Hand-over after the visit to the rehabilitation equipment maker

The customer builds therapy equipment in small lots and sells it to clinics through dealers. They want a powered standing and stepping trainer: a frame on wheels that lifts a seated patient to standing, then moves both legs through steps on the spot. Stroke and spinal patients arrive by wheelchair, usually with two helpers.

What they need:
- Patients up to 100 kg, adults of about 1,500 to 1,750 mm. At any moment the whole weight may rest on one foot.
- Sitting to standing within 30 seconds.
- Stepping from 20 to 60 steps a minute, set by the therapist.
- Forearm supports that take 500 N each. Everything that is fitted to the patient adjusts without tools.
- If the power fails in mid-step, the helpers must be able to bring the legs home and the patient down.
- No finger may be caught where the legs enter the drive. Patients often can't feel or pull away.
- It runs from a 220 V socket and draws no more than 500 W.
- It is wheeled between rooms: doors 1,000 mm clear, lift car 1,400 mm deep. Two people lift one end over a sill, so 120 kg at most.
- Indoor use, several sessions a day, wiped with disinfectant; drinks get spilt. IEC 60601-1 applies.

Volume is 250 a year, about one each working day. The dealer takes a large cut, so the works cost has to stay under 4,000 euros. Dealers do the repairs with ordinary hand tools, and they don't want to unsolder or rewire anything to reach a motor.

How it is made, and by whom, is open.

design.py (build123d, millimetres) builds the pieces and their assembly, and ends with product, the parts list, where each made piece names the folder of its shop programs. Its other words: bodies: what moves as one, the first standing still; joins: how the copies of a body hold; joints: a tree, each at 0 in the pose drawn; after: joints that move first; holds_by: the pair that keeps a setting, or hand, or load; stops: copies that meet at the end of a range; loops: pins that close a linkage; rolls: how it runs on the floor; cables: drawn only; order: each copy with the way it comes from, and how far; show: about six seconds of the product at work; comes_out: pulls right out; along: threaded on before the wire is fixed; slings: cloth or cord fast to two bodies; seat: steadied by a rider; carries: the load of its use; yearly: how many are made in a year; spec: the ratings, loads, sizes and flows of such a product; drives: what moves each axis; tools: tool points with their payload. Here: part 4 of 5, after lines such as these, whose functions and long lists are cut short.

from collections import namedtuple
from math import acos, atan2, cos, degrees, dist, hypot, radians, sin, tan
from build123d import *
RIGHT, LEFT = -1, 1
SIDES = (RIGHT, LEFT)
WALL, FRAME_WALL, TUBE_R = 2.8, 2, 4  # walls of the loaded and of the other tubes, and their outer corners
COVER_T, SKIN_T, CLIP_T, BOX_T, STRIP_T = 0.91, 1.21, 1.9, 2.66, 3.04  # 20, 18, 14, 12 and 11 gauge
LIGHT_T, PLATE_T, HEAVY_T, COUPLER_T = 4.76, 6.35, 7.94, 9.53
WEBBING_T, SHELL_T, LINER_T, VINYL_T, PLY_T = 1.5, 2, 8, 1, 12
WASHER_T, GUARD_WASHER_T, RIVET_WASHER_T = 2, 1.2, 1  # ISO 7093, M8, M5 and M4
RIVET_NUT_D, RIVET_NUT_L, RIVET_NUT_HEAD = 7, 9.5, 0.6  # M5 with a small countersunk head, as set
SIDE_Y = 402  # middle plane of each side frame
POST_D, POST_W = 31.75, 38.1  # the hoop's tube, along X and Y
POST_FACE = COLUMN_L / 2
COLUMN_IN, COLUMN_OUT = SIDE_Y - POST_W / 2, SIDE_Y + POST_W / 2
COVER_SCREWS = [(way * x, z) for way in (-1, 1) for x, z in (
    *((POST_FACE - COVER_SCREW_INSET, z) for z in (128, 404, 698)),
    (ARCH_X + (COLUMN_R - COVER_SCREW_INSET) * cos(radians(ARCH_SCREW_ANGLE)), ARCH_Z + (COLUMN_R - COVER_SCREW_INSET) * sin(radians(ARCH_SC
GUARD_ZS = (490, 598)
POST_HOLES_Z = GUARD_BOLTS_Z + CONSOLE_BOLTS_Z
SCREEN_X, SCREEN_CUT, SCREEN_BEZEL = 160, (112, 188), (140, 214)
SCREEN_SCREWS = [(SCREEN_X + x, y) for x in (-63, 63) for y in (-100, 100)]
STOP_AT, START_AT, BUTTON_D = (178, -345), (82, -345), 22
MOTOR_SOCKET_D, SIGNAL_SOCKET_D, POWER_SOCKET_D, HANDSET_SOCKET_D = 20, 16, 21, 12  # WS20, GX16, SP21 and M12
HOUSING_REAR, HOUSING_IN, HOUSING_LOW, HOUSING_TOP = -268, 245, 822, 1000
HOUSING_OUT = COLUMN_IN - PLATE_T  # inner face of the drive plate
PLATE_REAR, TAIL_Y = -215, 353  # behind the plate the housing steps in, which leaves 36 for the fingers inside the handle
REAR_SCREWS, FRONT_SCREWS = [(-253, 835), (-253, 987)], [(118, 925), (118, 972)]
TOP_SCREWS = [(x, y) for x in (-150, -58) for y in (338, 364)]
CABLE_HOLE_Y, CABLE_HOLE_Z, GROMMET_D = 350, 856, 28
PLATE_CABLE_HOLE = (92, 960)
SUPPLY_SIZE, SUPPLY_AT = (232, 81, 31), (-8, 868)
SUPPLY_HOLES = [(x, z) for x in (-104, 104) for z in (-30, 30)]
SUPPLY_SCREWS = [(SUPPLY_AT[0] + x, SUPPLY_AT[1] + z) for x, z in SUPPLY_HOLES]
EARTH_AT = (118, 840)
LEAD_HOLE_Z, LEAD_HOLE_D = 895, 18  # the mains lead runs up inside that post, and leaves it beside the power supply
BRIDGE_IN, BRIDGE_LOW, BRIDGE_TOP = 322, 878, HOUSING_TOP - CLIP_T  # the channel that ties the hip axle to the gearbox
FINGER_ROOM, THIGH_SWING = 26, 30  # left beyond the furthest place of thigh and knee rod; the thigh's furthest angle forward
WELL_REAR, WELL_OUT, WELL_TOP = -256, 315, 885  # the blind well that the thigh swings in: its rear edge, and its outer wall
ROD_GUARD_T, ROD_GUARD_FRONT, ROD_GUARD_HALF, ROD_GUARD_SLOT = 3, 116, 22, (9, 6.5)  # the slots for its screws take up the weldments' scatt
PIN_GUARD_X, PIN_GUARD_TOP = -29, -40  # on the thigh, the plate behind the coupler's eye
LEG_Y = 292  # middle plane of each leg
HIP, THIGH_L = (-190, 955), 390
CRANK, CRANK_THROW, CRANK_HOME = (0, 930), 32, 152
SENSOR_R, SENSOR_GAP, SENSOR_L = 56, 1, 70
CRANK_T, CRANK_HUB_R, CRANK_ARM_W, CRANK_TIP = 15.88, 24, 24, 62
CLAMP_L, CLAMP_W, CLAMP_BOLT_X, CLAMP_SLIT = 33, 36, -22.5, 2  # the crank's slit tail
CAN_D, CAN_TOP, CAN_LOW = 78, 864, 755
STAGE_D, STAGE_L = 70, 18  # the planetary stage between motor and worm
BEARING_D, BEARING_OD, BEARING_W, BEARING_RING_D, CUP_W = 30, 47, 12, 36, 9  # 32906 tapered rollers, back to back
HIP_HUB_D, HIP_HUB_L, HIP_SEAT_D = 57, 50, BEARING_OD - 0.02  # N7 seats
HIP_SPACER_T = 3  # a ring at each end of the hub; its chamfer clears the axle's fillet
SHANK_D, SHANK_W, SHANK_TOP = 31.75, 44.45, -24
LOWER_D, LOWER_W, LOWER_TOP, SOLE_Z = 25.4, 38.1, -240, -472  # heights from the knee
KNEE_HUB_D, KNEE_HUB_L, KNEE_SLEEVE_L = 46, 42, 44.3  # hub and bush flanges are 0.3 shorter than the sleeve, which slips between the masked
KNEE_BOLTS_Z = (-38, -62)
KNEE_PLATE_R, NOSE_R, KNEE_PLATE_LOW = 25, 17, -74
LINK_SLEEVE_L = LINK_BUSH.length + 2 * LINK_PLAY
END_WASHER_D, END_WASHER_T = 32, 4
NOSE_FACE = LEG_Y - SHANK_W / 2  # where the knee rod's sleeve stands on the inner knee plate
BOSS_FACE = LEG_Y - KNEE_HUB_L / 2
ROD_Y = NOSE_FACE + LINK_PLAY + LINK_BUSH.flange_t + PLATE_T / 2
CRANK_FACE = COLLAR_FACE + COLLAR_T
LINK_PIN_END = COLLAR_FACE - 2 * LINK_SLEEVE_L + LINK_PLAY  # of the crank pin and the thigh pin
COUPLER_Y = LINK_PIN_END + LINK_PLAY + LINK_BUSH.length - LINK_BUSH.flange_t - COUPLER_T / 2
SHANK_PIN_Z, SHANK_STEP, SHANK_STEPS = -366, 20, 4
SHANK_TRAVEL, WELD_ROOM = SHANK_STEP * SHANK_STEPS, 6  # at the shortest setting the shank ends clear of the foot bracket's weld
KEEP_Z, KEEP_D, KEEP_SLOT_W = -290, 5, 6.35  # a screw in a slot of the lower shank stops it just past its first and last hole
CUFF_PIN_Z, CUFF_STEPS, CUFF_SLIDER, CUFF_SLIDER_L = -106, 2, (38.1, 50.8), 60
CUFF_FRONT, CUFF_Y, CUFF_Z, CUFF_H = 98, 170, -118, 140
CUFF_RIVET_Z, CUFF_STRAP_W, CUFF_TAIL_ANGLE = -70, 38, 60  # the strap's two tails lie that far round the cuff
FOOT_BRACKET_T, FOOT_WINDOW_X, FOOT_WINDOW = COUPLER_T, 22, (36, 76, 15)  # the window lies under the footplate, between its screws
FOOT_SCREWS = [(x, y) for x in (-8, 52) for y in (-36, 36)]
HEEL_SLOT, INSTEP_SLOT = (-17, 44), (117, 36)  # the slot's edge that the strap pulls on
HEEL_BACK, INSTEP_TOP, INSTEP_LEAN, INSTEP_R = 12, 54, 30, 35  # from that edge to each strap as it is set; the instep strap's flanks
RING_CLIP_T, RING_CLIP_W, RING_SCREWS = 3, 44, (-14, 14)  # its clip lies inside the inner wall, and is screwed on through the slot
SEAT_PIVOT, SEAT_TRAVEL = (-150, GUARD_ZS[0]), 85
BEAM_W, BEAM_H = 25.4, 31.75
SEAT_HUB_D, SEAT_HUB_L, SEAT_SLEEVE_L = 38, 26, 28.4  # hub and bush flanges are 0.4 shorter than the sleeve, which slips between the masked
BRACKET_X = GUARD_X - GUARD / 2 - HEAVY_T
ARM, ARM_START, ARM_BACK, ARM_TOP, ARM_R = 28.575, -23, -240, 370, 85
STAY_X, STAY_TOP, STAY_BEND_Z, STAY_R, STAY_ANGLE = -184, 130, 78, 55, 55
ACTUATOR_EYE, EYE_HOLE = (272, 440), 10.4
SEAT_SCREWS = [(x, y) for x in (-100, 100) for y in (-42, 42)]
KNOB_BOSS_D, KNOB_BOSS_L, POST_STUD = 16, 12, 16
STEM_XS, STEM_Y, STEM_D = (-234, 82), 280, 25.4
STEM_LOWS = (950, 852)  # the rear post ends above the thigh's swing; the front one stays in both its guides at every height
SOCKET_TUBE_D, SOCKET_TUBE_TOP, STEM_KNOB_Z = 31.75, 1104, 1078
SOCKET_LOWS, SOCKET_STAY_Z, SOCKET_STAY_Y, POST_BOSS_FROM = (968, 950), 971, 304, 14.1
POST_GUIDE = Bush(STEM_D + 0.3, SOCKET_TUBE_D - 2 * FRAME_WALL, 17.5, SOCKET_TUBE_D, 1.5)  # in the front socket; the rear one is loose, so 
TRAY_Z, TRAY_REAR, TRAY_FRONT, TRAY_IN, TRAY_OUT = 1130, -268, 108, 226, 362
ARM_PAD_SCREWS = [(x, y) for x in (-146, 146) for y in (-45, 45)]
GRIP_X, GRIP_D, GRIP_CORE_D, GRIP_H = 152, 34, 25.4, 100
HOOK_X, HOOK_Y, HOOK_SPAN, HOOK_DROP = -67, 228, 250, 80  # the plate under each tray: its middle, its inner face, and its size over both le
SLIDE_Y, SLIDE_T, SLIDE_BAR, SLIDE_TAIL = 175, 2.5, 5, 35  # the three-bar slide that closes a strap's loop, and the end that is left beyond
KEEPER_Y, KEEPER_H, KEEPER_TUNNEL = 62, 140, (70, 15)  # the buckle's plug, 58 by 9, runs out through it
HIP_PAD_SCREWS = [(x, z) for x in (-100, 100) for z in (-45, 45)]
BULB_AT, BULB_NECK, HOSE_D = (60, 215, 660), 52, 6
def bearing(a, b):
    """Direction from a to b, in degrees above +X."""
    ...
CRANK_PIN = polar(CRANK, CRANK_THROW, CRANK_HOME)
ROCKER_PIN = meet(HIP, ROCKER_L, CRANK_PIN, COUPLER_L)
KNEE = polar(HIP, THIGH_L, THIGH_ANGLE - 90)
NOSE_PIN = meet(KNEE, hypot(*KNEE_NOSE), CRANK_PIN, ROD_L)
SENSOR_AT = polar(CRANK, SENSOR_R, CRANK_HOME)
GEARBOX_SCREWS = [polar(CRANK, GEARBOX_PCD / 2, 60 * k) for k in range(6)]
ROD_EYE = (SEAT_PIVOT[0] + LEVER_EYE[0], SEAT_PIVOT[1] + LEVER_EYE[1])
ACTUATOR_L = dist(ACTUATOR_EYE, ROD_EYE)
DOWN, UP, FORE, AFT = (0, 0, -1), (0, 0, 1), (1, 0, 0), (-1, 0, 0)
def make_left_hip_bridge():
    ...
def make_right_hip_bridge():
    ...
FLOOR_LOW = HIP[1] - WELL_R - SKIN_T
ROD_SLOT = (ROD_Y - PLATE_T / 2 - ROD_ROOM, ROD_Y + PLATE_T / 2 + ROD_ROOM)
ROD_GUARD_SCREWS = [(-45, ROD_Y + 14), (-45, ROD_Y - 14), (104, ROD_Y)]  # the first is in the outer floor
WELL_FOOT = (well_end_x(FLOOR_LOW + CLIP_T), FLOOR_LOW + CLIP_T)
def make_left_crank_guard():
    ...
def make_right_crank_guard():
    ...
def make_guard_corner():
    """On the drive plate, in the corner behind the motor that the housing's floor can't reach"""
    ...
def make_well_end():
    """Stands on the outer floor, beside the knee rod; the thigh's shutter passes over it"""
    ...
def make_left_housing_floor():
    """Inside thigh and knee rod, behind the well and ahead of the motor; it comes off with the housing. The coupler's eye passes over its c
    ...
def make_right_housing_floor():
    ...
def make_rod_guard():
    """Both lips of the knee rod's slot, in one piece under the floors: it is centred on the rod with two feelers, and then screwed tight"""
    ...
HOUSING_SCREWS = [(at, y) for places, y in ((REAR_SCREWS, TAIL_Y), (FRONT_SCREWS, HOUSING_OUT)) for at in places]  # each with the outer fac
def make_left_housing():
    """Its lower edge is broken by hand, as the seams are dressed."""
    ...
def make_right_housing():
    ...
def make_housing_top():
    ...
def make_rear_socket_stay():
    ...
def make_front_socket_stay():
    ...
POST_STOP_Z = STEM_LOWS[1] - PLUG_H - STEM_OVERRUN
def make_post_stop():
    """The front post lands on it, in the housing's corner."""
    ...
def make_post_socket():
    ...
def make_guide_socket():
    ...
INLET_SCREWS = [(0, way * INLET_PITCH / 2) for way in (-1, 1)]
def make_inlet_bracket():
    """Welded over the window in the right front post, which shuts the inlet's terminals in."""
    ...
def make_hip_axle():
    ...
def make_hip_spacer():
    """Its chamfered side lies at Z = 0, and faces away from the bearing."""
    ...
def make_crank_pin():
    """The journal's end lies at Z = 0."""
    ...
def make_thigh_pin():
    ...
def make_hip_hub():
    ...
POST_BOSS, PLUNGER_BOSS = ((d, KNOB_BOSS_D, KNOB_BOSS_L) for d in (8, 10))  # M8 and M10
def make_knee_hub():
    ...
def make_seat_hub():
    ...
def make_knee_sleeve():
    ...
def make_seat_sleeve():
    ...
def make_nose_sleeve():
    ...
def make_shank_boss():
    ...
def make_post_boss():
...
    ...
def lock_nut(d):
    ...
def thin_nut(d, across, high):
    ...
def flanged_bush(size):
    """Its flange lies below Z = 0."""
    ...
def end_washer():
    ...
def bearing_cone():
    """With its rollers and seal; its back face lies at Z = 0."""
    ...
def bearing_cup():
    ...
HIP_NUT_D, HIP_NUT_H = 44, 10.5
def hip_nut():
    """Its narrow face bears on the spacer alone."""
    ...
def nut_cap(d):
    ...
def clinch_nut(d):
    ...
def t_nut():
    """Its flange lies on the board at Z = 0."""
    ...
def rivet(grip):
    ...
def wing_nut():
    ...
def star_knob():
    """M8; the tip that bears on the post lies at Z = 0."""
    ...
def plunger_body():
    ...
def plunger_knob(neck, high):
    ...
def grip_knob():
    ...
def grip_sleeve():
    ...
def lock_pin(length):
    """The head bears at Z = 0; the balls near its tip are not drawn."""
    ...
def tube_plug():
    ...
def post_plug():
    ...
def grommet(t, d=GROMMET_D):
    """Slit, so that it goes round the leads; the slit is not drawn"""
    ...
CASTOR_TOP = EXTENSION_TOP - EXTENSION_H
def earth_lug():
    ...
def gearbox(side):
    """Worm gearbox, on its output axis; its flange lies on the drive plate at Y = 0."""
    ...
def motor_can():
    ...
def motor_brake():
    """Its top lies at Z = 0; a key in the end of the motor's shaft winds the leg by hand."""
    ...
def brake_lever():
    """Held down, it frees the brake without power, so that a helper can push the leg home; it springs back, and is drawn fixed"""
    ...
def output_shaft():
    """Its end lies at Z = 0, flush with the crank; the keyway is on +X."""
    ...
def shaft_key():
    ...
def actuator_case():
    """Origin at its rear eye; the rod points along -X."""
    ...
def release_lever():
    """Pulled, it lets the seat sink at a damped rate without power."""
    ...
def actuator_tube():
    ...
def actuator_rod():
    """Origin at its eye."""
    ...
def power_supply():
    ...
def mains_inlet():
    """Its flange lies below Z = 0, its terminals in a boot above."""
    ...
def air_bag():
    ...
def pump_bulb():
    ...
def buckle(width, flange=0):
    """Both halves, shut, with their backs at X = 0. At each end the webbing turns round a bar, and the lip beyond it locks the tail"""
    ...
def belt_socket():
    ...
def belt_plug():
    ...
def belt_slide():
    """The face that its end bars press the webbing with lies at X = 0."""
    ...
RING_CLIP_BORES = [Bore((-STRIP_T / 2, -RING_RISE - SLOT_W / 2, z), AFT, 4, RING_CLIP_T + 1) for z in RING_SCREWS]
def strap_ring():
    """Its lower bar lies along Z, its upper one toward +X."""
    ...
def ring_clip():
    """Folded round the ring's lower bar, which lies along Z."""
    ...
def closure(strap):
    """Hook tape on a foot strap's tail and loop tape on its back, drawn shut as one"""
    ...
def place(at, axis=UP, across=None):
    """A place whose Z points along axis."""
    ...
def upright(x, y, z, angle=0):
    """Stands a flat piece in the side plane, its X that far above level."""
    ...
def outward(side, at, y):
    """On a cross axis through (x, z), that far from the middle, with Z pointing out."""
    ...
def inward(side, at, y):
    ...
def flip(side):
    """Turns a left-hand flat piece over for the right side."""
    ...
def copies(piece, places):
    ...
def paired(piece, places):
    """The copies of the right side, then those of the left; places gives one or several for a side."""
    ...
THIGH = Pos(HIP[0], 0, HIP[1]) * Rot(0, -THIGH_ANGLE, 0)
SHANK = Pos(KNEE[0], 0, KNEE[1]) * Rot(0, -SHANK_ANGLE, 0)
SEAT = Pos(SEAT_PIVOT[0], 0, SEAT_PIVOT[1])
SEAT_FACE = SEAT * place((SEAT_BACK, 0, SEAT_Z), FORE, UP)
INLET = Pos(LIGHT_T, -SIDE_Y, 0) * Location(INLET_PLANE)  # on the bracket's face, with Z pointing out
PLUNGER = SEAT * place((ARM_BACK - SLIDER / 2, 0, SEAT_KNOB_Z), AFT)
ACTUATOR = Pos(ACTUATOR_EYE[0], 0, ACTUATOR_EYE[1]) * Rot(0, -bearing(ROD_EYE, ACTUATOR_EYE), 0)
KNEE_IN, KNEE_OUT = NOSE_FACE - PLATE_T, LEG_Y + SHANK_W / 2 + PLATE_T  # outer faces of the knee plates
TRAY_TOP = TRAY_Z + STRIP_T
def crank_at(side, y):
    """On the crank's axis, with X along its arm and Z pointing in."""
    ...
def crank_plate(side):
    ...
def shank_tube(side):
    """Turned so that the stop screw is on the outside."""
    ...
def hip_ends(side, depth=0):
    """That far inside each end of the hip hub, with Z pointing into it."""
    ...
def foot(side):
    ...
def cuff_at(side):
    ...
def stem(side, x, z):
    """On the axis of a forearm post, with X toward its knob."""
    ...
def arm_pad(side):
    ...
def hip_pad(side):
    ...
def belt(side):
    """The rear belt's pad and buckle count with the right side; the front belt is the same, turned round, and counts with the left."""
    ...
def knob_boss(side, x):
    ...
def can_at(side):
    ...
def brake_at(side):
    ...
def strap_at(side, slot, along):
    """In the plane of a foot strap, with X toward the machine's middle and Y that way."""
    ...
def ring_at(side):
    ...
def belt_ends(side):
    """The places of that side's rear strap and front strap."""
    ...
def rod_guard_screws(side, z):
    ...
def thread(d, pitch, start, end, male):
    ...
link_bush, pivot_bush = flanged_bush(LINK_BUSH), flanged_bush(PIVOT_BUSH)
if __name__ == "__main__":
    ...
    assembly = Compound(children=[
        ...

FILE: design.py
        Pos(0, 0, 0) * make_right_hip_bridge(),  # Right hip bridge-1
        Pos(0, 0, 0) * make_left_hip_bridge(),  # Left hip bridge-1
        Pos(0, 0, 0) * make_right_crank_guard(),  # Right crank guard-1
        Pos(0, 0, 0) * make_left_crank_guard(),  # Left crank guard-1
        *paired(make_guard_corner(), lambda s: Pos(0, 0, FLOOR_LOW + CLIP_T / 2) * flip(s)),  # Guard corner
        *paired(make_well_end(), lambda s: Pos(WELL_FOOT[0], s * (ROD_SLOT[1] + WELL_OUT + CLIP_T) / 2, WELL_FOOT[1]) * Rot(0, -90 - THIGH_SWING, 0)),  # Well end
        *paired(make_hip_axle(), lambda s: inward(s, HIP, HOUSING_OUT)),  # Hip axle
        *paired(make_sensor_holder(), lambda s: inward(s, SENSOR_AT, HOUSING_OUT)),  # Sensor holder
        *paired(plain_pin(8, -SENSOR_L, 0), lambda s: inward(s, SENSOR_AT, CRANK_FACE + CRANK_T + SENSOR_GAP)),  # Home sensor
        *paired(thin_nut(8, 13, 4), lambda s: inward(s, SENSOR_AT, HOUSING_OUT - HOLDER_L)),  # Sensor nut
        Pos(CRANK[0], -HOUSING_OUT, CRANK[1]) * gearbox(RIGHT),  # Right gearbox-1
        Pos(CRANK[0], HOUSING_OUT, CRANK[1]) * gearbox(LEFT),  # Left gearbox-1
        *paired(motor_can(), can_at),  # Motor
        *paired(plain_pin(STAGE_D, 0, STAGE_L), can_at),  # Planetary stage
        *paired(motor_brake(), brake_at),  # Motor brake
        *paired(brake_lever(), brake_at),  # Brake lever
        *paired(plain_pin(16, 0, 6), lambda s: [can_at(s) * place((way * (CAN_D / 2 - 4), 0, CAN_LOW - CAN_TOP + 24), (way, 0, 0)) for way in (-1, 1)]),  # Brush cap
        *paired(output_shaft(), lambda s: crank_at(s, CRANK_FACE)),  # Output shaft
        *paired(shaft_key(), lambda s: crank_at(s, CRANK_FACE)),  # Shaft key
        *paired(sunk_screw(6, 16), lambda s: [outward(s, at, COLUMN_IN) for at in GEARBOX_SCREWS]),  # Gearbox screw
        outward(RIGHT, SUPPLY_AT, COLUMN_IN) * power_supply(),  # Power supply-1
        *copies(button_screw(4, 12), [inward(RIGHT, at, HOUSING_OUT) for at in SUPPLY_SCREWS]),  # Supply screw
        outward(RIGHT, EARTH_AT, COLUMN_IN + 1) * button_screw(5, 6),  # Earth screw-1
        outward(RIGHT, EARTH_AT, COLUMN_IN) * Rot(0, 0, -90) * earth_lug(),  # Earth lug-1
        INLET * Pos(0, 0, -LIGHT_T / 2) * make_inlet_bracket(),  # Inlet bracket-1
        INLET * Rot(0, 180, 0) * mains_inlet(),  # Mains inlet-1
        *copies(button_screw(3, 6), [INLET * Pos(*at, 3) for at in INLET_SCREWS]),  # Inlet screw
        place((POST_FACE - POST_D + FRAME_WALL / 2, -SIDE_Y, LEAD_HOLE_Z), AFT) * grommet(FRAME_WALL, LEAD_HOLE_D),  # Lead grommet-1
        *paired(grommet(PLATE_T), lambda s: outward(s, PLATE_CABLE_HOLE, HOUSING_OUT + PLATE_T / 2)),  # Plate grommet
        Pos(0, 0, 0) * make_right_housing(),  # Right housing-1
        Pos(0, 0, 0) * make_left_housing(),  # Left housing-1
        *paired(make_housing_top(), lambda s: Pos(0, 0, HOUSING_TOP - CLIP_T / 2) * flip(s)),  # Housing top
        Pos(0, 0, 0) * make_right_housing_floor(),  # Right housing floor-1
        Pos(0, 0, 0) * make_left_housing_floor(),  # Left housing floor-1
        *paired(clinch_nut(5), lambda s: [Pos(x, s * y, FLOOR_LOW + t) for (x, y), t in zip(ROD_GUARD_SCREWS, (CLIP_T, SKIN_T, SKIN_T))]),  # Floor nut
        *paired(make_rod_guard(), lambda s: Pos(0, s * ROD_Y, FLOOR_LOW)),  # Rod guard
        *paired(ring(5.3, 15, 0, GUARD_WASHER_T), lambda s: rod_guard_screws(s, FLOOR_LOW - ROD_GUARD_T)),  # Rod guard washer
        *paired(button_screw(5, 10), lambda s: rod_guard_screws(s, FLOOR_LOW - ROD_GUARD_T - GUARD_WASHER_T)),  # Rod guard screw
        *paired(make_post_socket(), lambda s: stem(s, STEM_XS[0], SOCKET_LOWS[0])),  # Post socket
        *paired(make_guide_socket(), lambda s: stem(s, STEM_XS[1], SOCKET_LOWS[1])),  # Guide socket
        *paired(flanged_bush(POST_GUIDE), lambda s: [stem(s, STEM_XS[1], SOCKET_LOWS[1]), stem(s, STEM_XS[1], SOCKET_TUBE_TOP) * flip(RIGHT)]),  # Post guide
        *paired(make_post_stop(), lambda s: Pos(0, 0, POST_STOP_Z - STRIP_T / 2) * flip(s)),  # Post stop
        *paired(make_rear_socket_stay(), lambda s: Pos(0, 0, SOCKET_STAY_Z) * flip(s)),  # Rear socket stay
        *paired(make_front_socket_stay(), lambda s: Pos(0, 0, SOCKET_STAY_Z) * flip(s)),  # Front socket stay
        *paired(make_post_boss(), lambda s: knob_boss(s, STEM_XS[0])),  # Post boss
        *paired(clinch_nut(6), lambda s: [inward(s, at, y - CLIP_T) for at, y in HOUSING_SCREWS]),  # Housing nut
        *paired(button_screw(6, 16), lambda s: [outward(s, at, COLUMN_IN) for at in FRONT_SCREWS]),  # Housing screw
        *paired(button_screw(6, 10), lambda s: [outward(s, at, TAIL_Y + CLIP_T) for at in REAR_SCREWS]),  # Tail screw
        *paired(clinch_nut(5), lambda s: [place((x, s * y, BRIDGE_TOP - STRIP_T), DOWN) for x, y in TOP_SCREWS]),  # Bridge nut
        *paired(button_screw(5, 10), lambda s: [Pos(x, s * y, HOUSING_TOP) for x, y in TOP_SCREWS]),  # Top screw
        *paired(grommet(CLIP_T), lambda s: place((POST_FACE - CLIP_T / 2, s * CABLE_HOLE_Y, CABLE_HOLE_Z), FORE)),  # Housing grommet
        *paired(make_hip_board(), hip_pad),  # Hip board
        *paired(air_bag(), hip_pad),  # Hip air bag
        *paired(make_hip_cover(), hip_pad),  # Hip cover
        *paired(t_nut(), lambda s: [hip_pad(s) * Pos(*at, PLY_T) for at in HIP_PAD_SCREWS]),  # Hip T-nut
        *paired(button_screw(6, 12), lambda s: [hip_pad(s) * place((*at, -CLIP_T), DOWN) for at in HIP_PAD_SCREWS]),  # Hip pad screw
        *paired(pump_bulb(), lambda s: Pos(BULB_AT[0], s * BULB_AT[1], BULB_AT[2])),  # Pump bulb

        *paired(make_crank(), crank_plate),  # Crank
        *paired(cap_screw(8, 35), lambda s: crank_plate(s) * place((CLAMP_BOLT_X, CLAMP_W / 2, 0), (0, 1, 0))),  # Crank clamp screw
        *paired(make_crank_pin(), lambda s: inward(s, CRANK_PIN, LINK_PIN_END)),  # Crank pin
        *paired(sunk_screw(10, 20), lambda s: outward(s, CRANK_PIN, CRANK_FACE + CRANK_T)),  # Crank pin screw
        *paired(end_washer(), lambda s: inward(s, CRANK_PIN, LINK_PIN_END)),  # Crank washer
        *paired(sunk_screw(6, 16), lambda s: inward(s, CRANK_PIN, LINK_PIN_END - END_WASHER_T)),  # Crank bolt
        *paired(make_coupler(), lambda s: upright(CRANK_PIN[0], s * COUPLER_Y, CRANK_PIN[1], bearing(CRANK_PIN, ROCKER_PIN)) * flip(-s)),  # Coupler
        *paired(link_bush, lambda s: [inward(s, at, COUPLER_Y + COUPLER_T / 2) for at in (CRANK_PIN, ROCKER_PIN)]),  # Coupler bush
        *paired(make_knee_rod(), lambda s: upright(CRANK_PIN[0], s * ROD_Y, CRANK_PIN[1], bearing(CRANK_PIN, NOSE_PIN)) * flip(-s)),  # Knee rod
        *paired(link_bush, lambda s: [inward(s, CRANK_PIN, ROD_Y + PLATE_T / 2), outward(s, NOSE_PIN, ROD_Y - PLATE_T / 2)]),  # Rod bush
        *paired(bearing_cone(), lambda s: hip_ends(s, HIP_SPACER_T)),  # Hip inner ring
        *paired(bearing_cup(), lambda s: hip_ends(s, HIP_SPACER_T)),  # Hip outer ring
        *paired(make_hip_spacer(), hip_ends),  # Hip spacer
        *paired(hip_nut(), lambda s: inward(s, HIP, LEG_Y - HIP_HUB_L / 2)),  # Hip nut
        *paired(make_hip_hub(), lambda s: outward(s, HIP, LEG_Y - HIP_HUB_L / 2)),  # Hip hub
        *paired(make_thigh(), lambda s: THIGH * Pos(0, s * LEG_Y, 0)),  # Thigh
        *paired(make_thigh_shutter(), lambda s: THIGH * Pos(0, s * LEG_Y, 0)),  # Thigh shutter
        *paired(make_pin_guard(), lambda s: THIGH * Pos(0, 0, (PIN_GUARD_TOP + PIN_GUARD_LOW) / 2) * flip(s)),  # Pin guard
        *paired(make_thigh_pin(), lambda s: inward(s, ROCKER_PIN, LINK_PIN_END)),  # Thigh pin
        *paired(end_washer(), lambda s: inward(s, ROCKER_PIN, LINK_PIN_END)),  # Rocker washer
        *paired(sunk_screw(6, 16), lambda s: inward(s, ROCKER_PIN, LINK_PIN_END - END_WASHER_T)),  # Rocker bolt
        *paired(make_knee_hub(), lambda s: outward(s, KNEE, BOSS_FACE)),  # Knee hub
        *paired(pivot_bush, lambda s: [outward(s, KNEE, BOSS_FACE), inward(s, KNEE, BOSS_FACE + KNEE_HUB_L)]),  # Knee bush
        *paired(make_knee_sleeve(), lambda s: outward(s, KNEE, LEG_Y - KNEE_SLEEVE_L / 2)),  # Knee sleeve
        *paired(cap_screw(10, 70), lambda s: inward(s, KNEE, KNEE_IN)),  # Knee pivot bolt
        *paired(lock_nut(10), lambda s: outward(s, KNEE, KNEE_OUT)),  # Knee pivot nut
        *paired(nut_cap(10), lambda s: outward(s, KNEE, KNEE_OUT)),  # Knee pivot cap
        *paired(make_shank(), shank_tube),  # Shank
        *paired(button_screw(KEEP_D, 6), lambda s: SHANK * outward(s, (0, KEEP_Z), LEG_Y + SHANK_W / 2)),  # Shank stop screw
        *paired(make_shank_boss(), lambda s: [SHANK * outward(s, (0, z), NOSE_FACE) for z in KNEE_BOLTS_Z]),  # Shank boss
        *paired(make_inner_knee_plate(), lambda s: SHANK * upright(0, s * (KNEE_IN + PLATE_T / 2), 0)),  # Inner knee plate
        *paired(make_outer_knee_plate(), lambda s: SHANK * upright(0, s * (KNEE_OUT - PLATE_T / 2), 0)),  # Outer knee plate
        *paired(button_screw(8, 70), lambda s: [SHANK * inward(s, (0, z), KNEE_IN) for z in KNEE_BOLTS_Z]),  # Knee plate bolt
        *paired(lock_nut(8), lambda s: [SHANK * outward(s, (0, z), KNEE_OUT) for z in KNEE_BOLTS_Z]),  # Knee plate nut
        *paired(nut_cap(8), lambda s: [SHANK * outward(s, (0, z), KNEE_OUT) for z in KNEE_BOLTS_Z]),  # Knee plate cap
        *paired(make_nose_sleeve(), lambda s: outward(s, NOSE_PIN, NOSE_FACE)),  # Nose sleeve
        *paired(ring(8.4, 24, 0, WASHER_T), lambda s: outward(s, NOSE_PIN, NOSE_FACE + LINK_SLEEVE_L)),  # Nose washer
        *paired(button_screw(8, 35), lambda s: inward(s, NOSE_PIN, KNEE_IN)),  # Nose bolt
        *paired(lock_nut(8), lambda s: outward(s, NOSE_PIN, NOSE_FACE + LINK_SLEEVE_L + WASHER_T)),  # Nose nut
        *paired(nut_cap(8), lambda s: outward(s, NOSE_PIN, NOSE_FACE + LINK_SLEEVE_L + WASHER_T)),  # Nose cap
        *paired(make_cuff_slider(), lambda s: SHANK * Pos(0, s * LEG_Y, CUFF_PIN_Z)),  # Cuff slider
        *paired(lock_pin(46), lambda s: SHANK * place((-CUFF_SLIDER[0] / 2, s * LEG_Y, CUFF_PIN_Z), AFT)),  # Cuff pin
        *paired(make_cuff_bracket(), lambda s: SHANK * Pos(0, 0, CUFF_PIN_Z) * flip(s)),  # Cuff bracket
        *paired(make_cuff_plate(), cuff_at),  # Cuff plate
        *paired(plain_pin(6, 0, 20), lambda s: SHANK * place((CUFF_FRONT, s * CUFF_Y, CUFF_PIN_Z), FORE)),  # Cuff stud
        *paired(wing_nut(), lambda s: SHANK * place((CUFF_BRACKET_FACE, s * CUFF_Y, CUFF_PIN_Z), FORE, UP)),  # Cuff wing nut
        *paired(make_cuff(), cuff_at),  # Cuff

        *paired(rivet(5), lambda s: [cuff_at(s) * at.location for at in CUFF_RIVETS]),  # Cuff rivet
        *paired(ring(4.3, 12, -RIVET_WASHER_T, 0), lambda s: [cuff_at(s) * at.offset(-CLIP_T - SHELL_T).location for at in CUFF_RIVETS]),  # Rivet washer
        *paired(make_cuff_liner(), cuff_at),  # Cuff liner
        *paired(make_cuff_strap(), cuff_at),  # Cuff strap
        *paired(buckle(CUFF_STRAP_W), lambda s: cuff_at(s) * Pos(CUFF_BACK[0], 0, CUFF_PIN_Z)),  # Cuff buckle
        *paired(make_lower_shank(), shank_tube),  # Lower shank
        *paired(lock_pin(43), lambda s: SHANK * place((-SHANK_D / 2, s * LEG_Y, SHANK_PIN_Z), AFT)),  # Shank pin
        *paired(make_foot_bracket(), lambda s: SHANK * Pos(0, 0, SOLE_Z - FOOT_BRACKET_T / 2) * flip(s)),  # Foot bracket
        *paired(make_footplate(), foot),  # Footplate
        *paired(button_screw(6, 10), lambda s: [foot(s) * Pos(x, y, STRIP_T) for x, y in FOOT_SCREWS]),  # Footplate screw
        *paired(make_heel_strap(), lambda s: strap_at(s, HEEL_SLOT, AFT)),  # Heel strap
        *paired(closure(HEEL_STRAP), lambda s: strap_at(s, HEEL_SLOT, AFT)),  # Heel tape
        *paired(make_instep_strap(), lambda s: strap_at(s, INSTEP_SLOT, UP)),  # Instep strap
        *paired(closure(INSTEP_STRAP), lambda s: strap_at(s, INSTEP_SLOT, UP)),  # Instep tape
        *paired(ring_clip(), ring_at),  # Ring clip
        *paired(button_screw(4, 6), lambda s: [ring_at(s) * place(Vector(bore.at) + (STRIP_T, 0, 0), FORE) for bore in RING_CLIP_BORES]),  # Ring screw
        *paired(strap_ring(), lambda s: ring_at(s) * Rot(0, 0, 90 + INSTEP_LEAN)),  # Strap ring

        *copies(make_bracket_plate(), [place((BRACKET_X + HEAVY_T / 2, 0, z), FORE, (0, 1, 0)) for z in GUARD_ZS]),  # Bracket plate
        SEAT * make_bracket_beam(),  # Bracket beam-1
        SEAT * Pos(STRUT_AIM, 0, 0) * Rot(0, -STRUT_SLOPE, 0) * make_bracket_strut(),  # Bracket strut-1
        outward(LEFT, SEAT_PIVOT, -SEAT_HUB_L / 2) * make_seat_hub(),  # Seat hub-1
        *paired(pivot_bush, lambda s: inward(s, SEAT_PIVOT, SEAT_HUB_L / 2)),  # Seat bush
        *paired(make_actuator_lug(), lambda s: upright(ACTUATOR_EYE[0], s * (BEAM_W + PLATE_T) / 2, ACTUATOR_EYE[1])),  # Actuator lug
        outward(LEFT, SEAT_PIVOT, -SEAT_SLEEVE_L / 2) * make_seat_sleeve(),  # Seat sleeve-1
        *copies(cap_screw(10, 55), [outward(RIGHT, at, w / 2 + PLATE_T) for at, w in ((SEAT_PIVOT, ARM), (ROD_EYE, ARM), (ACTUATOR_EYE, BEAM_W))]),  # Seat bolt
        *copies(lock_nut(10), [outward(LEFT, at, w / 2 + PLATE_T) for at, w in ((SEAT_PIVOT, ARM), (ROD_EYE, ARM), (ACTUATOR_EYE, BEAM_W))]),  # Seat nut
        ACTUATOR * actuator_case(),  # Actuator case-1
        ACTUATOR * release_lever(),  # Release lever-1
        ACTUATOR * actuator_tube(),  # Actuator tube-1
        ACTUATOR * Pos(-ACTUATOR_L, 0, 0) * actuator_rod(),  # Actuator rod-1
        SEAT * make_seat_arm(),  # Seat arm-1
        SEAT * make_seat_stay(),  # Seat stay-1
        SEAT * Pos(0, 0, STAY_TOP) * make_stay_cap(),  # Stay cap-1
        *paired(make_seat_lever(), lambda s: SEAT * upright(0, s * (ARM + PLATE_T) / 2, 0)),  # Seat lever
        SEAT * Pos(ARM_BACK, 0, ARM_TOP) * tube_plug(),  # Arm plug-1
        SEAT * Pos(ARM_BACK, 0, 0) * make_seat_slider(),  # Seat slider-1
        *copies(make_plunger_boss(), [*(knob_boss(s, STEM_XS[1]) for s in SIDES), PLUNGER]),  # Plunger boss
        PLUNGER * plunger_body(),  # Plunger body-1
        PLUNGER * plunger_knob(15, 20),  # Seat knob-1
        SEAT_FACE * make_seat_plate(),  # Seat plate-1
        SEAT_FACE * make_seat_board(),  # Seat board-1
        SEAT_FACE * make_seat_foam(),  # Seat foam-1
        SEAT_FACE * make_seat_cover(),  # Seat cover-1
        *copies(t_nut(), [SEAT_FACE * Pos(*at, PLY_T) for at in SEAT_SCREWS]),  # Seat T-nut
        *copies(button_screw(6, 12), [SEAT_FACE * place((*at, -STRIP_T), DOWN) for at in SEAT_SCREWS]),  # Seat screw

        Pos(0, 0, TRAY_Z + STRIP_T / 2) * flip(RIGHT) * make_tray(),  # Right tray-1
        Pos(0, 0, TRAY_Z + STRIP_T / 2) * make_tray(),  # Left tray-1
        *paired(make_belt_hook(), lambda s: upright(HOOK_X, s * (HOOK_Y + PLATE_T / 2), TRAY_Z)),  # Belt hook
        *paired(make_rear_post(), lambda s: stem(s, STEM_XS[0], STEM_LOWS[0])),  # Rear post
        *paired(make_front_post(), lambda s: stem(s, STEM_XS[1], STEM_LOWS[1])),  # Front post
        *paired(make_grip_doubler(), lambda s: Pos(STEM_XS[1], s * STEM_Y, TRAY_Z)),  # Grip doubler
        *paired(post_plug(), lambda s: [Pos(x, s * STEM_Y, z) for x, z in zip(STEM_XS, STEM_LOWS)]),  # Post plug
        *paired(star_knob(), lambda s: inward(s, (STEM_XS[0], STEM_KNOB_Z), STEM_Y - STEM_D / 2)),  # Clamp knob
        *paired(plunger_body(), lambda s: knob_boss(s, STEM_XS[1])),  # Index body
        *paired(plunger_knob(2, 14), lambda s: knob_boss(s, STEM_XS[1])),  # Index knob
        *paired(make_forearm_board(), arm_pad),  # Forearm board
        *paired(make_forearm_foam(), arm_pad),  # Forearm foam
        *paired(make_forearm_cover(), arm_pad),  # Forearm cover
        *paired(t_nut(), lambda s: [arm_pad(s) * Pos(*at, PLY_T) for at in ARM_PAD_SCREWS]),  # Forearm T-nut
        *paired(button_screw(6, 12), lambda s: [arm_pad(s) * place((*at, -STRIP_T), DOWN) for at in ARM_PAD_SCREWS]),  # Forearm screw
        *paired(make_grip_core(), lambda s: Pos(GRIP_X, s * STEM_Y, TRAY_TOP)),  # Grip core
        *paired(grip_sleeve(), lambda s: Pos(GRIP_X, s * STEM_Y, TRAY_TOP)),  # Grip sleeve
        *paired(grip_knob(), lambda s: Pos(GRIP_X, s * STEM_Y, TRAY_Z - LIGHT_T)),  # Grip knob
        *paired(make_belt_strap(), belt_ends),  # Belt strap
        *paired(belt_slide(), lambda s: [at * Pos(SLIDE_FACE, SLIDE_Y, 0) for at in belt_ends(s)]),  # Belt slide
        *paired(make_belt_pad(), belt),  # Belt pad
        *paired(make_belt_keeper(), lambda s: [belt(s) * Pos(0, way * KEEPER_Y, 0) for way in SIDES]),  # Belt keeper
        *paired(make_belt_liner(), belt),  # Belt liner
        *paired(belt_socket(), lambda s: belt(s) * Pos(BELT_FACE, 0, 0)),  # Belt buckle
        *paired(belt_plug(), lambda s: belt(s) * Pos(BELT_FACE, 0, 0)),  # Buckle plug
    ])


# ======================================================================== The product

WHITE, STEEL, STRONG, SHEET = "#eceef0 paint", "mild steel S235", "structural steel S355", "steel DC01"
BLACK, VINYL, CLOTH = "black plastic", "#26262a plastic", "#161618 plastic"
NAME = {RIGHT: "right", LEFT: "left"}


def made(material, finish, names, **more):
    return {name: {"folder": name.lower().replace(" ", "_"), "material": material, "finish": finish, **more} for name in names.split(", ")}


def stock(size, names, finish="stainless steel"):
    return {name: {"bought": size, "finish": finish} for name in names.split(", ")}


def unit(bought, material, finish, grams, *threads):
    return {"bought": bought, "material": material, "finish": finish, "grams": grams, **({"threads": list(threads)} if threads else {})}


def along_z(d, pitch, start, end, male, at=(0, 0)):
    return thread(d, pitch, (*at, start), (*at, end), male)


def connector(name, kind, d, material, finish):
    return {
        f"{name} socket": unit(f"{kind} panel socket", material, finish, d, along_z(d, 1, 0, -14, True), along_z(d, 1, 2, 8, True)),
        f"{name} plug": unit(f"{kind} keyed screw-lock plug", material, finish, 1.5 * d, along_z(d, 1, 2, 8, False))}


GEARMOTOR = ("gear motor 24 V DC 350 W S3, 4500 rpm, 7.5:1 planetary and 20:1 worm, 72% efficient, 80 N m at 18 A, 8.5 kN on its 28 shaft in tapered rollers, "
             "with Hall encoder and spring-applied brake with hand release")
LIFT = "linear actuator 24 V DC 120 W, 6000 N, 125 mm stroke, self-locking, with limit switches, end-of-stroke contact and manual emergency lowering"
HIP_BEARING = "tapered roller bearing 32906, 30 x 47 x 12, greased, with sealing ring"
STRAP_RING = "welded rectangular ring for 50 webbing, wire 4, on a clip with two M4 threads"
BELT_BUCKLE = "sew-on side-release buckle for 50 webbing, 2 kN, with a ladder lock at each end"
CASTOR = "medical swivel castor 75 mm with total brake, M12 stem, 100 kg"
WHEEL = "rubber wheel 75 x 26 with ball bearings and axle bush, 100 kg"
SCREEN = "7 inch colour touch screen, serial, 5 V 3 W"
INDEX_PLUNGER = "spring indexing plunger M10, hardened pin 6 x 6, with star knob 36"
POST_PLUNGER = "spring indexing plunger M10, hardened pin 6 x 6, with low star knob 36"
ZINC = "zinc steel"

PIECES = {
    **made(STEEL, WHITE, "Base rail, Right column hoop, Left column hoop, Post crush tube, Handlebar boss, Brace, Side handle, Fork plate, Front bow, Rail crush tube, Rail joiner"),
    **made(STEEL, WHITE, "Cheek band, Cheek spacer, Floor lug, Sensor holder, Inlet bracket, Post socket, Guide socket, Post stop, Post boss, Rear post, Front post, Coupler, Knee rod, Hip hub, Knee hub"),
    **made(STEEL, WHITE, "Shank, Shank boss, Inner knee plate, Outer knee plate, Cuff slider, Lower shank"),
    **made(STEEL, WHITE, "Bracket plate, Bracket beam, Bracket strut, Seat hub, Actuator lug, Seat stay, Stay cap, Seat lever, Seat slider, Plunger boss, Seat plate"),
    **made(STRONG, WHITE, "Rear extension, Castor block, Extension core, Guard rail, Guard plate, Right handlebar, Left handlebar, Handlebar flange"),
    **made(STRONG, WHITE, "Right drive plate, Left drive plate, Drive rib, Right hip bridge, Left hip bridge, Hip axle, Crank, Thigh"),
    **made(STRONG, WHITE, "Cuff bracket, Foot bracket, Footplate, Seat arm, Belt hook, Grip doubler"),
    **made(STRONG, WHITE, "Right tray, Left tray", folder="tray"),
    **made(SHEET, WHITE, "Bow clip, Column cover, Console rim, Console top, Console floor, Cheek plate, Cuff plate, Right crank guard, Left crank guard, Guard corner, Well end"),
    **made(SHEET, WHITE, "Right housing, Left housing, Housing top, Housing tail, Right housing floor, Left housing floor, Rear socket stay, Front socket stay, Thigh shutter, Pin guard"),
    **made("acetal (POM)", "white plastic", "Rod guard"),
    **made("steel C45", WHITE, "Thigh pin"),
    **made("steel C45", "steel", "Crank pin, Hip spacer, Knee sleeve, Nose sleeve, Seat sleeve"),
    **made("aluminium 6061-T6", "aluminium", "Grip core"),
    **made("plywood", "plywood", "Seat board, Forearm board, Hip board"),
    **made("foam", "grey plastic", "Seat foam, Forearm foam"),
    **made("fabric", VINYL, "Seat cover, Forearm cover, Hip cover"),
    **made("fabric", CLOTH, "Cuff, Cuff strap, Heel strap, Instep strap, Belt strap, Belt keeper, Belt pad"),
    **made("foam", CLOTH, "Cuff liner, Belt liner"),
    **made("FR4", "green plastic", "Controller board, Driver board"),

    # Screws that have no lock nut are set with medium threadlocker
    **stock("ISO7380 M3x5", "Screen screw"), **stock("ISO7380 M3x6", "Board screw, Inlet screw"),
    **stock("ISO7380 M4x6", "Floor screw, Ring screw"), **stock("ISO7380 M4x12", "Supply screw, Module screw"),
    **stock("ISO7380 M5x6", "Earth screw, Shank stop screw"), **stock("ISO7380 M5x10", "Top screw, Rod guard screw"), **stock("ISO7380 M5x12", "Cover screw"), **stock("ISO7380 M6x10", "Tail screw, Footplate screw"),
    **stock("ISO7380 M6x12", "Hip pad screw, Seat screw, Forearm screw"), **stock("ISO7380 M6x16", "Housing screw, Handlebar screw"),
    **stock("ISO7380 M6x12", "Extension screw", "blackened steel"), **stock("ISO7380 M6x40", "Joiner bolt"), **stock("ISO7380 M6x60", "Bow bolt"),
    **stock("ISO7380 M8x35", "Nose bolt"), **stock("ISO7380 M8x50", "Guard bolt, Wheel bolt"), **stock("ISO7380 M8x70", "Knee plate bolt"),
    **stock("ISO4762 M8x35", "Crank clamp screw", "blackened steel"), **stock("ISO4762 M8x120", "Console bolt"), **stock("ISO4762 M10x70", "Knee pivot bolt", "blackened steel"),
    **stock("ISO4762 M10x55", "Seat bolt", ZINC),  # the two through the actuator's eyes are only run up, so that the eyes turn
    **stock("ISO10642 M6x16", "Gearbox screw, Crank bolt, Rocker bolt", ZINC), **stock("ISO10642 M10x20", "Crank pin screw", "blackened steel"),
    **stock("ISO10511 M4", "Module nut", ZINC), **stock("ISO7040 M6", "Bow nut", ZINC), **stock("ISO7040 M8", "Wheel nut, Guard nut, Console nut, Knee plate nut, Nose nut", ZINC),
    **stock("ISO7040 M10", "Knee pivot nut, Seat nut", ZINC), **stock("ISO4035 M8x1", "Sensor nut", ZINC), **stock("DIN315 M6", "Cuff wing nut", "blackened steel"),
    **stock("CLINCH M6", "Housing nut", ZINC), **stock("CLINCH M5", "Bridge nut, Floor nut", ZINC), **stock("STANDOFF M3x8", "Standoff", ZINC), **stock("STUD M6x20", "Cuff stud", ZINC), **stock("RIVET 4x5", "Cuff rivet", "aluminium"),

    "Hip nut": unit("self-locking ring nut M30 x 1.5", "steel", ZINC, 52, along_z(BEARING_D, 1.5, 0, HIP_NUT_H, False)),
    "Hip inner ring": unit(HIP_BEARING, "steel", "steel", 48),
    "Hip outer ring": unit(HIP_BEARING, "steel", "steel", 26),
    **dict.fromkeys(("Coupler bush", "Rod bush"), unit("flanged plain bush ISO 3547 20 x 23 x 11.5, steel-backed, PTFE-lined", "steel", "steel", 11)),
    **dict.fromkeys(("Knee bush", "Seat bush"), unit("flanged plain bush ISO 3547 16 x 18 x 12, steel-backed, PTFE-lined", "steel", "steel", 6.5)),
    **dict.fromkeys(("Crank washer", "Rocker washer"), unit("countersunk end washer 32 x 4 for M6", "steel", "blackened steel", 22)),
    "Nose washer": unit("washer ISO 7093 8.4 x 24 x 2", "steel", ZINC, 6.2),
    "Rod guard washer": unit("washer ISO 7093 5.3 x 15 x 1.2", "steel", ZINC, 1.4),
    "Rivet washer": unit("washer ISO 7093 4.3 x 12 x 1", "steel", ZINC, 0.8),
    "Post guide": unit("ribbed guide bush for a 25.4 tube in a 31.75 x 2 tube", "acetal (POM)", "white plastic", 2.5),
    "Front wheel": unit(WHEEL, "rubber", "black rubber", 130),
    "Wheel bush": unit(WHEEL, "steel", ZINC, 18),
    "Castor stem": unit(CASTOR, "steel", ZINC, 90, along_z(12, 1.75, CASTOR_TOP, CASTOR_TOP + 12.5, True)),
    "Castor hood": unit(CASTOR, "PA6", "white plastic", 130),
    "Castor pedal": unit(CASTOR, "PA6", "grey plastic", 15),
    "Castor axle": unit(CASTOR, "steel", BLACK, 25),
    "Castor rivet": unit(CASTOR, "PA6", BLACK, 0.5),
    "Castor wheel": unit(CASTOR, "PA6", "#51627a plastic", 100),
    "Cable tie": unit("cable tie 4.8 x 200", "PA6", BLACK, 1),
    **dict.fromkeys(("Right post tie", "Left post tie"), unit("cable tie 4.8 x 120", "PA6", BLACK, 0.6)),  # the right one holds the mains lead inside its post, the left one the actuator's cable
    "Bow cap": unit("nut cap M6", "HDPE", "white plastic", 1),
    **dict.fromkeys(("Knee plate cap", "Nose cap"), unit("nut cap M8", "HDPE", "white plastic", 1.5)),
    "Knee pivot cap": unit("nut cap M10", "HDPE", "white plastic", 2),
    "Handlebar sleeve": unit("foam rubber grip 24.5 x 35 x 260, one end closed", "foam", "black rubber", 25),
    "Grip sleeve": unit("rubber grip 24.5 x 34 x 100", "rubber", "black rubber", 45),
    "Grip knob": unit("round hand knob 50, M8 x 20", "PA6", BLACK, 35, along_z(8, 1.25, 0, 20, True)),
    "Plunger body": unit(INDEX_PLUNGER, "steel", "blackened steel", 10, along_z(PLUNGER_BOSS[0], 1.5, KNOB_BOSS_L, 0, True)),
    "Seat knob": unit(INDEX_PLUNGER, "PA6", BLACK, 28),
    "Index body": unit(POST_PLUNGER, "steel", "blackened steel", 10, along_z(PLUNGER_BOSS[0], 1.5, KNOB_BOSS_L, 0, True)),
    "Index knob": unit(POST_PLUNGER, "PA6", BLACK, 21),
    "Clamp knob": unit("star knob 36, M8 x 16 clamping screw", "PA6", BLACK, 21, along_z(8, 1.25, POST_STUD, 0, True)),
    "Cuff pin": unit("ball lock pin 8 x 40", "steel", "blackened steel", 30),
    "Shank pin": unit("ball lock pin 8 x 35", "steel", "blackened steel", 29),
    "Arm plug": unit("ribbed tube plug 28.6 square", "HDPE", "white plastic", 5),
    "Post plug": unit("rubber tube plug 25.4 round", "rubber", "black rubber", 4),
    "Cover rivet nut": {**unit("rivet nut M5, small countersunk head, grip 0.5 to 3", "steel", ZINC, 1.5, along_z(5, 0.8, -0.1, -RIVET_NUT_L, False)), "set": True},
    "Plate grommet": unit("slit grommet 20 x 28, 6.35 panel", "rubber", "black rubber", 4),
    "Lead grommet": unit("slit grommet 10 x 18, 2 panel", "rubber", "black rubber", 1.5),
    "Housing grommet": unit("slit grommet 20 x 28, 2 panel", "rubber", "black rubber", 3),
    **dict.fromkeys(("Hip T-nut", "Seat T-nut", "Forearm T-nut"), unit("pronged T-nut M6 x 9", "steel", ZINC, 4, along_z(6, 1, -9, 1.2, False))),
    "Cuff buckle": unit("side-release buckle for 38 webbing, 1.2 kN, with a ladder lock at each end", "acetal (POM)", BLACK, 20),
    "Belt buckle": unit(BELT_BUCKLE, "acetal (POM)", BLACK, 18),
    "Buckle plug": unit(BELT_BUCKLE, "acetal (POM)", BLACK, 14),
    "Belt slide": unit("three-bar slide for 50 webbing, 5 kN", "steel", "blackened steel", 20),
    "Strap ring": unit(STRAP_RING, "stainless steel 304", "chrome", 15),
    "Ring clip": unit(STRAP_RING, "stainless steel 304", "blackened steel", 35, *(thread(4, 0.7, bore.at, Vector(bore.at) - (RING_CLIP_T, 0, 0), False) for bore in RING_CLIP_BORES)),
    "Heel tape": unit("sew-on hook-and-loop tape 50 wide, 110 of each side", "fabric", CLOTH, 4),
    "Instep tape": unit("sew-on hook-and-loop tape 50 wide, 130 of each side", "fabric", CLOTH, 5),
    "Hip air bag": unit("inflatable air bag 300 x 185 with hose", "TPE", "black rubber", 90),
    "Pump bulb": unit("hand pump bulb with release valve", "rubber", "black rubber", 35),

    **{f"{NAME[side].title()} gearbox": unit(GEARMOTOR, "aluminium", "aluminium", 1550, *(
        thread(6, 1, (x - CRANK[0], 0, z - CRANK[1]), (x - CRANK[0], -side * 14, z - CRANK[1]), False) for x, z in GEARBOX_SCREWS)) for side in SIDES},
    "Motor": unit(GEARMOTOR, "steel", "#8a8a80 paint", 2000),
    "Planetary stage": unit(GEARMOTOR, "steel", "blackened steel", 300),
    "Motor brake": unit(GEARMOTOR, "steel", "blackened steel", 250),
    "Brake lever": unit(GEARMOTOR, "steel", "blackened steel", 30),
    "Brush cap": unit(GEARMOTOR, "bakelite", BLACK, 5),
    "Output shaft": unit(GEARMOTOR, "steel", "steel", 600),
    "Shaft key": unit("parallel key DIN 6885 8 x 7 x 14", "steel", "steel", 6),
    "Home sensor": unit("inductive proximity switch M8 x 70, 24 V NPN, 2 mm", "brass", "chrome", 20, along_z(8, 1, 0, -SENSOR_L, True)),
    "Actuator case": unit(LIFT, "PA6-GF30", BLACK, 1300),
    "Release lever": unit(LIFT, "PA6-GF30", "red plastic", 8),
    "Actuator tube": unit(LIFT, "aluminium", "aluminium", 400),
    "Actuator rod": unit(LIFT, "steel", "chrome", 400),
    "Power supply": unit("enclosed medical power supply 220 V AC to 24 V DC 21 A, 500 W, at least 88% efficient, with covered terminals", "aluminium", "aluminium", 900, *(along_z(4, 0.7, 0, 8, False, at) for at in SUPPLY_HOLES)),
    "Mains inlet": unit("IEC 60320 C14 mains inlet 250 V with cord lock, double-pole switch, two 5 A fuses and insulating boot", "PA6 V0", "white plastic", 35),
    "Earth lug": unit("toothed earth ring terminal M5", "copper", "copper", 1.2),  # the plate is masked under it
    "Screen case": unit(SCREEN, "ABS", "white plastic", 380, *(along_z(3, 0.5, 0, 5, False, (x - SCREEN_X, y)) for x, y in SCREEN_SCREWS)),
    "Screen glass": unit(SCREEN, "glass", "#123a78 plastic", 40),
    "Stop button": unit("latching emergency stop switch 22 mm, normally closed, 24 V 5 A", "PA6", "red plastic", 35, along_z(BUTTON_D, 1, 0, -14, True)),
    "Start button": unit("push button switch 22 mm, normally open, 24 V 5 A", "PA6", "green plastic", 25, along_z(BUTTON_D, 1, 0, -14, True)),
    "Button nut": unit("panel nut M22 x 1", "PA6", BLACK, 2, along_z(BUTTON_D, 1, 0, 5, False)),
    # No two kinds of lead have the same size and poles, so none fits another's socket
    **connector("Motor", "WS20 4-pole 25 A", MOTOR_SOCKET_D, "zinc", "chrome"),  # two poles for the motor, two for its brake
    **connector("Signal", "GX16 5-pole 5 A", SIGNAL_SOCKET_D, "zinc", "chrome"),  # home sensor and Hall encoder
    **connector("Seat", "GX16 4-pole 7 A", SIGNAL_SOCKET_D, "zinc", "chrome"),  # two poles for the actuator, two for its contact
    **connector("Power", "SP21 2-pole 30 A", POWER_SOCKET_D, "PA6", BLACK),
    **connector("Handset", "M12 4-pole", HANDSET_SOCKET_D, "PA6", "white plastic"),
    **{name: unit(f"panel nut M{d} x 1", "brass", "chrome", d / 7, along_z(d, 1, 0, 3, False)) for name, d in (
        ("Large panel nut", MOTOR_SOCKET_D), ("Power panel nut", POWER_SOCKET_D), ("Panel nut", SIGNAL_SOCKET_D), ("Small panel nut", HANDSET_SOCKET_D))},
    "Stop relay": unit("power relay 40 A with mounting ears, coil 24 V 2 W", "PA6", BLACK, 70),
    "Fuse block": unit("blade fuse block 32 V with negative bus, and fuses 20, 20, 7.5 and 2 A", "PA6", BLACK, 70),
    "Brake chopper": unit("shunt regulator for a 24 V rail, cuts in at 26.5 V, with its resistor", "aluminium", "aluminium", 110),
    "Handset": unit("wired 10-key handset 5 V with magnet back", "ABS", "#d5dae0 plastic", 110),
}


def of(side, names, each=1):
    """That side's copies of these pieces; each is how many of them a side has."""
    first = 1 + each * (side == LEFT)
    return [f"{name}-{first + k}" for name in names.split(", ") for k in range(each)]


def one(side, name):
    """That side's only copy; a name that starts with * is handed."""
    return f"{NAME[side].title()} {name[1:]}-1" if name[0] == "*" else of(side, name)[0]


def every(name, count):
    return [f"{name}-{k + 1}" for k in range(count)]


def joined(kind, first, *others):
    return [[other, first, kind] for other in others]


def pairs(kind, firsts, seconds):
    return [[a, b, kind] for a, b in zip(firsts, seconds)]


def spot(at, y=0):
    return [at[0], y, at[1]]


def point(location, *at):
    return list((location * Pos(*at)).position)


def way(location, *direction):
    return list(Vector(point(location, *direction)) - location.position)


def put(names, direction=None, travel=30, **more):
    return {"put": names if isinstance(names, list) else [name if name[0] == "@" or name[-1].isdigit() else f"{name}-1" for name in [names]],
            **({"from": list(direction), "travel": travel} if direction else {}), **more}


def group(name, direction, travel, *steps):
    """Built aside, then put in."""
    return [{"group": name, "steps": [step for item in steps for step in (item if isinstance(item, list) else [item])]}, put(f"@{name}", direction, travel)]


def side_bodies(s):
    n = NAME[s]
    return {
        f"{n} crank": of(s, "Output shaft, Shaft key, Crank, Crank clamp screw, Crank pin, Crank pin screw, Crank washer, Crank bolt"),
        f"{n} coupler": of(s, "Coupler") + of(s, "Coupler bush", 2),
        f"{n} knee rod": of(s, "Knee rod") + of(s, "Rod bush", 2),
        f"{n} thigh": of(s, "Thigh, Hip hub, Thigh pin, Thigh shutter, Pin guard, Knee hub, Rocker washer, Rocker bolt") + of(s, "Hip outer ring, Knee bush", 2),
        f"{n} shank": of(s, "Shank, Shank stop screw, Inner knee plate, Outer knee plate, Knee sleeve, Knee pivot bolt, Knee pivot nut, Knee pivot cap, Nose sleeve, Nose washer, Nose bolt, Nose nut, Nose cap")
        + of(s, "Shank boss, Knee plate bolt, Knee plate nut, Knee plate cap", 2),
        f"{n} cuff slider": of(s, "Cuff slider, Cuff bracket"),
        f"{n} cuff": of(s, "Cuff plate, Cuff stud, Cuff wing nut, Cuff, Cuff liner, Cuff strap, Cuff buckle") + of(s, "Cuff rivet, Rivet washer", 2),
        f"{n} cuff pin": of(s, "Cuff pin"),
        f"{n} foot": of(s, "Lower shank, Foot bracket, Footplate, Heel strap, Heel tape, Instep strap, Instep tape, Strap ring, Ring clip")
        + of(s, "Ring screw", 2) + of(s, "Footplate screw", len(FOOT_SCREWS)),
        f"{n} shank pin": of(s, "Shank pin"),
        f"{n} forearm support": [one(s, "*tray"), *of(s, "Forearm board, Forearm foam, Forearm cover, Grip doubler, Grip core, Grip sleeve, Grip knob, Belt hook, Belt pad, Belt liner, Belt buckle, Buckle plug"),
                                 *of(s, "Rear post, Front post"), *of(s, "Post plug, Belt strap, Belt slide, Belt keeper", 2), *of(s, "Forearm T-nut, Forearm screw", 4)],
        f"{n} index knob": of(s, "Index knob"),
        f"{n} pump bulb": of(s, "Pump bulb"),
        f"{n} castor": of(s, "Castor hood, Castor pedal, Castor axle") + of(s, "Castor rivet", 2),
        f"{n} rear wheel": of(s, "Castor wheel"),
        f"{n} front wheel": of(s, "Front wheel")}


def upholstered(board, nuts, foam, cover):
    return [
        *joined("press", board, *nuts),  # their prongs bite into the plywood, and are not drawn
        *joined("glue", board, *foam),
        *joined("glue", board, cover)]  # stapled under the board


def side_joins(s):
    c = lambda name: one(s, name)
    return [
        *joined("weld", c("Base rail"), c("*column hoop"), c("Brace"), *of(s, "Fork plate", 2)),
        *joined("weld", c("*column hoop"), *of(s, "Brace, Side handle"), c("*drive plate"), *of(s, "Post crush tube", len(POST_HOLES_Z)), *of(s, "Handlebar boss", 2)),
        *joined("stake", c("*column hoop"), *of(s, "Cover rivet nut", len(COVER_SCREWS))),  # set with the rivet nut tool, which bulges them behind the wall
        *joined("tie", c("*column hoop"), c("*post tie")),
        *joined("weld", c("*drive plate"), *of(s, "Hip axle, Sensor holder, Housing tail, Guard corner, Drive rib"), c("*hip bridge"), c("*crank guard")), *joined("weld", c("*hip bridge"), c("Hip axle")),
        *joined("weld", c("*crank guard"), c("Well end")), *pairs("press", of(s, "Floor nut", 3), [c("*crank guard"), c("*housing floor"), c("*housing floor")]),
        *joined("snap", c("*drive plate"), c("Plate grommet")), *joined("press", c("*hip bridge"), *of(s, "Bridge nut", len(TOP_SCREWS))),
        *joined("weld", "Front bow-1", c("Bow clip")), *joined("weld", c("Rear extension"), *of(s, "Castor block, Extension core")),
        *pairs("press", of(s, "Bow cap, Knee plate cap", 2) + of(s, "Knee pivot cap, Nose cap"), of(s, "Bow nut, Knee plate nut", 2) + of(s, "Knee pivot nut, Nose nut")),  # their ribs are not drawn
        *joined("weld", c("Guard plate"), *every("Guard rail", 2)),
        *joined("weld", c("Handlebar flange"), c("*handlebar")), *joined("press", c("*handlebar"), c("Handlebar sleeve")),
        *joined("weld", c("Cheek band"), "Console rim-1", c("Cheek plate"), *of(s, "Cheek spacer", 2)), *joined("weld", "Console top-1", c("Cheek plate")),
        *joined("weld", c("*housing"), c("*housing floor"), *of(s, "Housing top, Rear socket stay, Front socket stay, Post stop")),
        *joined("weld", c("Post socket"), *of(s, "Housing top, Post boss, Rear socket stay")), *joined("weld", c("Guide socket"), *of(s, "Housing top, Plunger boss, Front socket stay")),
        *joined("press", c("Guide socket"), *of(s, "Post guide", 2)),  # their ribs are not drawn
        *joined("press", c("*housing"), *of(s, "Housing nut", 4)), *joined("snap", c("*housing"), c("Housing grommet")),
        *upholstered(c("Hip board"), of(s, "Hip T-nut", 4), [], c("Hip cover")),
        *joined("press", c("Crank"), c("Crank pin")), *joined("clamp", c("Output shaft"), c("Crank")),
        *joined("press", c("Coupler"), *of(s, "Coupler bush", 2)), *joined("press", c("Knee rod"), *of(s, "Rod bush", 2)),
        *joined("weld", c("Thigh"), *of(s, "Hip hub, Knee hub, Thigh pin, Thigh shutter, Pin guard")),
        *joined("weld", c("Shank"), *of(s, "Shank boss", 2), *of(s, "Inner knee plate, Outer knee plate")),
        *joined("press", c("Hip hub"), *of(s, "Hip outer ring", 2)), *joined("press", c("Knee hub"), *of(s, "Knee bush", 2)),
        *joined("weld", c("Cuff slider"), c("Cuff bracket")),
        *joined("press", c("Cuff plate"), c("Cuff stud")),  # self-clinching: its ribbed head sinks flush into the sheet, and is not drawn
        *joined("glue", c("Cuff"), c("Cuff liner")), *joined("tie", c("Cuff buckle"), c("Cuff strap")),  # round the bars of its ladder locks
        *joined("weld", c("Foot bracket"), c("Lower shank")), *joined("tie", c("Footplate"), *of(s, "Heel strap, Instep strap")),  # through the slots and back
        *joined("tie", c("Strap ring"), c("Instep strap")), *pairs("sew", of(s, "Heel tape, Instep tape"), of(s, "Heel strap, Instep strap")),
        *joined("weld", "Bracket beam-1", c("Actuator lug")), *joined("weld", "Seat arm-1", c("Seat lever")), *joined("press", "Seat hub-1", c("Seat bush")),
        *joined("weld", c("*tray"), *of(s, "Rear post, Front post, Grip doubler, Belt hook")), *joined("weld", c("Front post"), c("Grip doubler")),
        *pairs("press", of(s, "Post plug", 2), of(s, "Rear post, Front post")), *joined("press", c("Grip core"), c("Grip sleeve")),
        *upholstered(c("Forearm board"), of(s, "Forearm T-nut", 4), of(s, "Forearm foam"), c("Forearm cover")),
        *joined("sew", c("Belt pad"), c("Belt buckle"), *of(s, "Belt keeper", 2)), *joined("glue", c("Belt pad"), c("Belt liner")),
        *joined("tie", c("Belt hook"), *of(s, "Belt strap", 2)), *pairs("tie", of(s, "Belt slide", 2), of(s, "Belt strap", 2)),  # through the slots and the slides
        *pairs("tie", [c("Belt buckle"), one(-s, "Buckle plug")][::-s], of(s, "Belt strap", 2))]  # round the bars of their ladder locks


PIN_OUT = 48  # the pull that frees a lock pin
CUFF_RANGE = [CUFF_PIN_Z + CUFF_SLIDER_L / 2 - KNEE_PLATE_LOW, CUFF_PIN_Z - CUFF_SLIDER_L / 2 - KEEP_Z - 4.75]  # with its pin out, from the knee plates to the stop screw's head
SHANK_RANGE = [(KEEP_D - KEEP_SLOT_W) / 2, SHANK_TRAVEL + (KEEP_SLOT_W - KEEP_D) / 2]
CROSS = [0, -1, 0]  # about it, a hanging link swings forward
HIP_RANGE, KNEE_RANGE = [-8.5, 26], [-2.5, 68.5]  # what a turn of the crank gives, from the fitting position


def pin_joint(name, on, y, z):
    """Its balls lock behind the far wall until the button in its head is pressed; they are not drawn"""
    return {"name": name, "type": "slide", "on": on, "moves": name, "at": point(SHANK, 0, y, z), "axis": way(SHANK, *AFT), "range": [0, PIN_OUT], "comes_out": True}
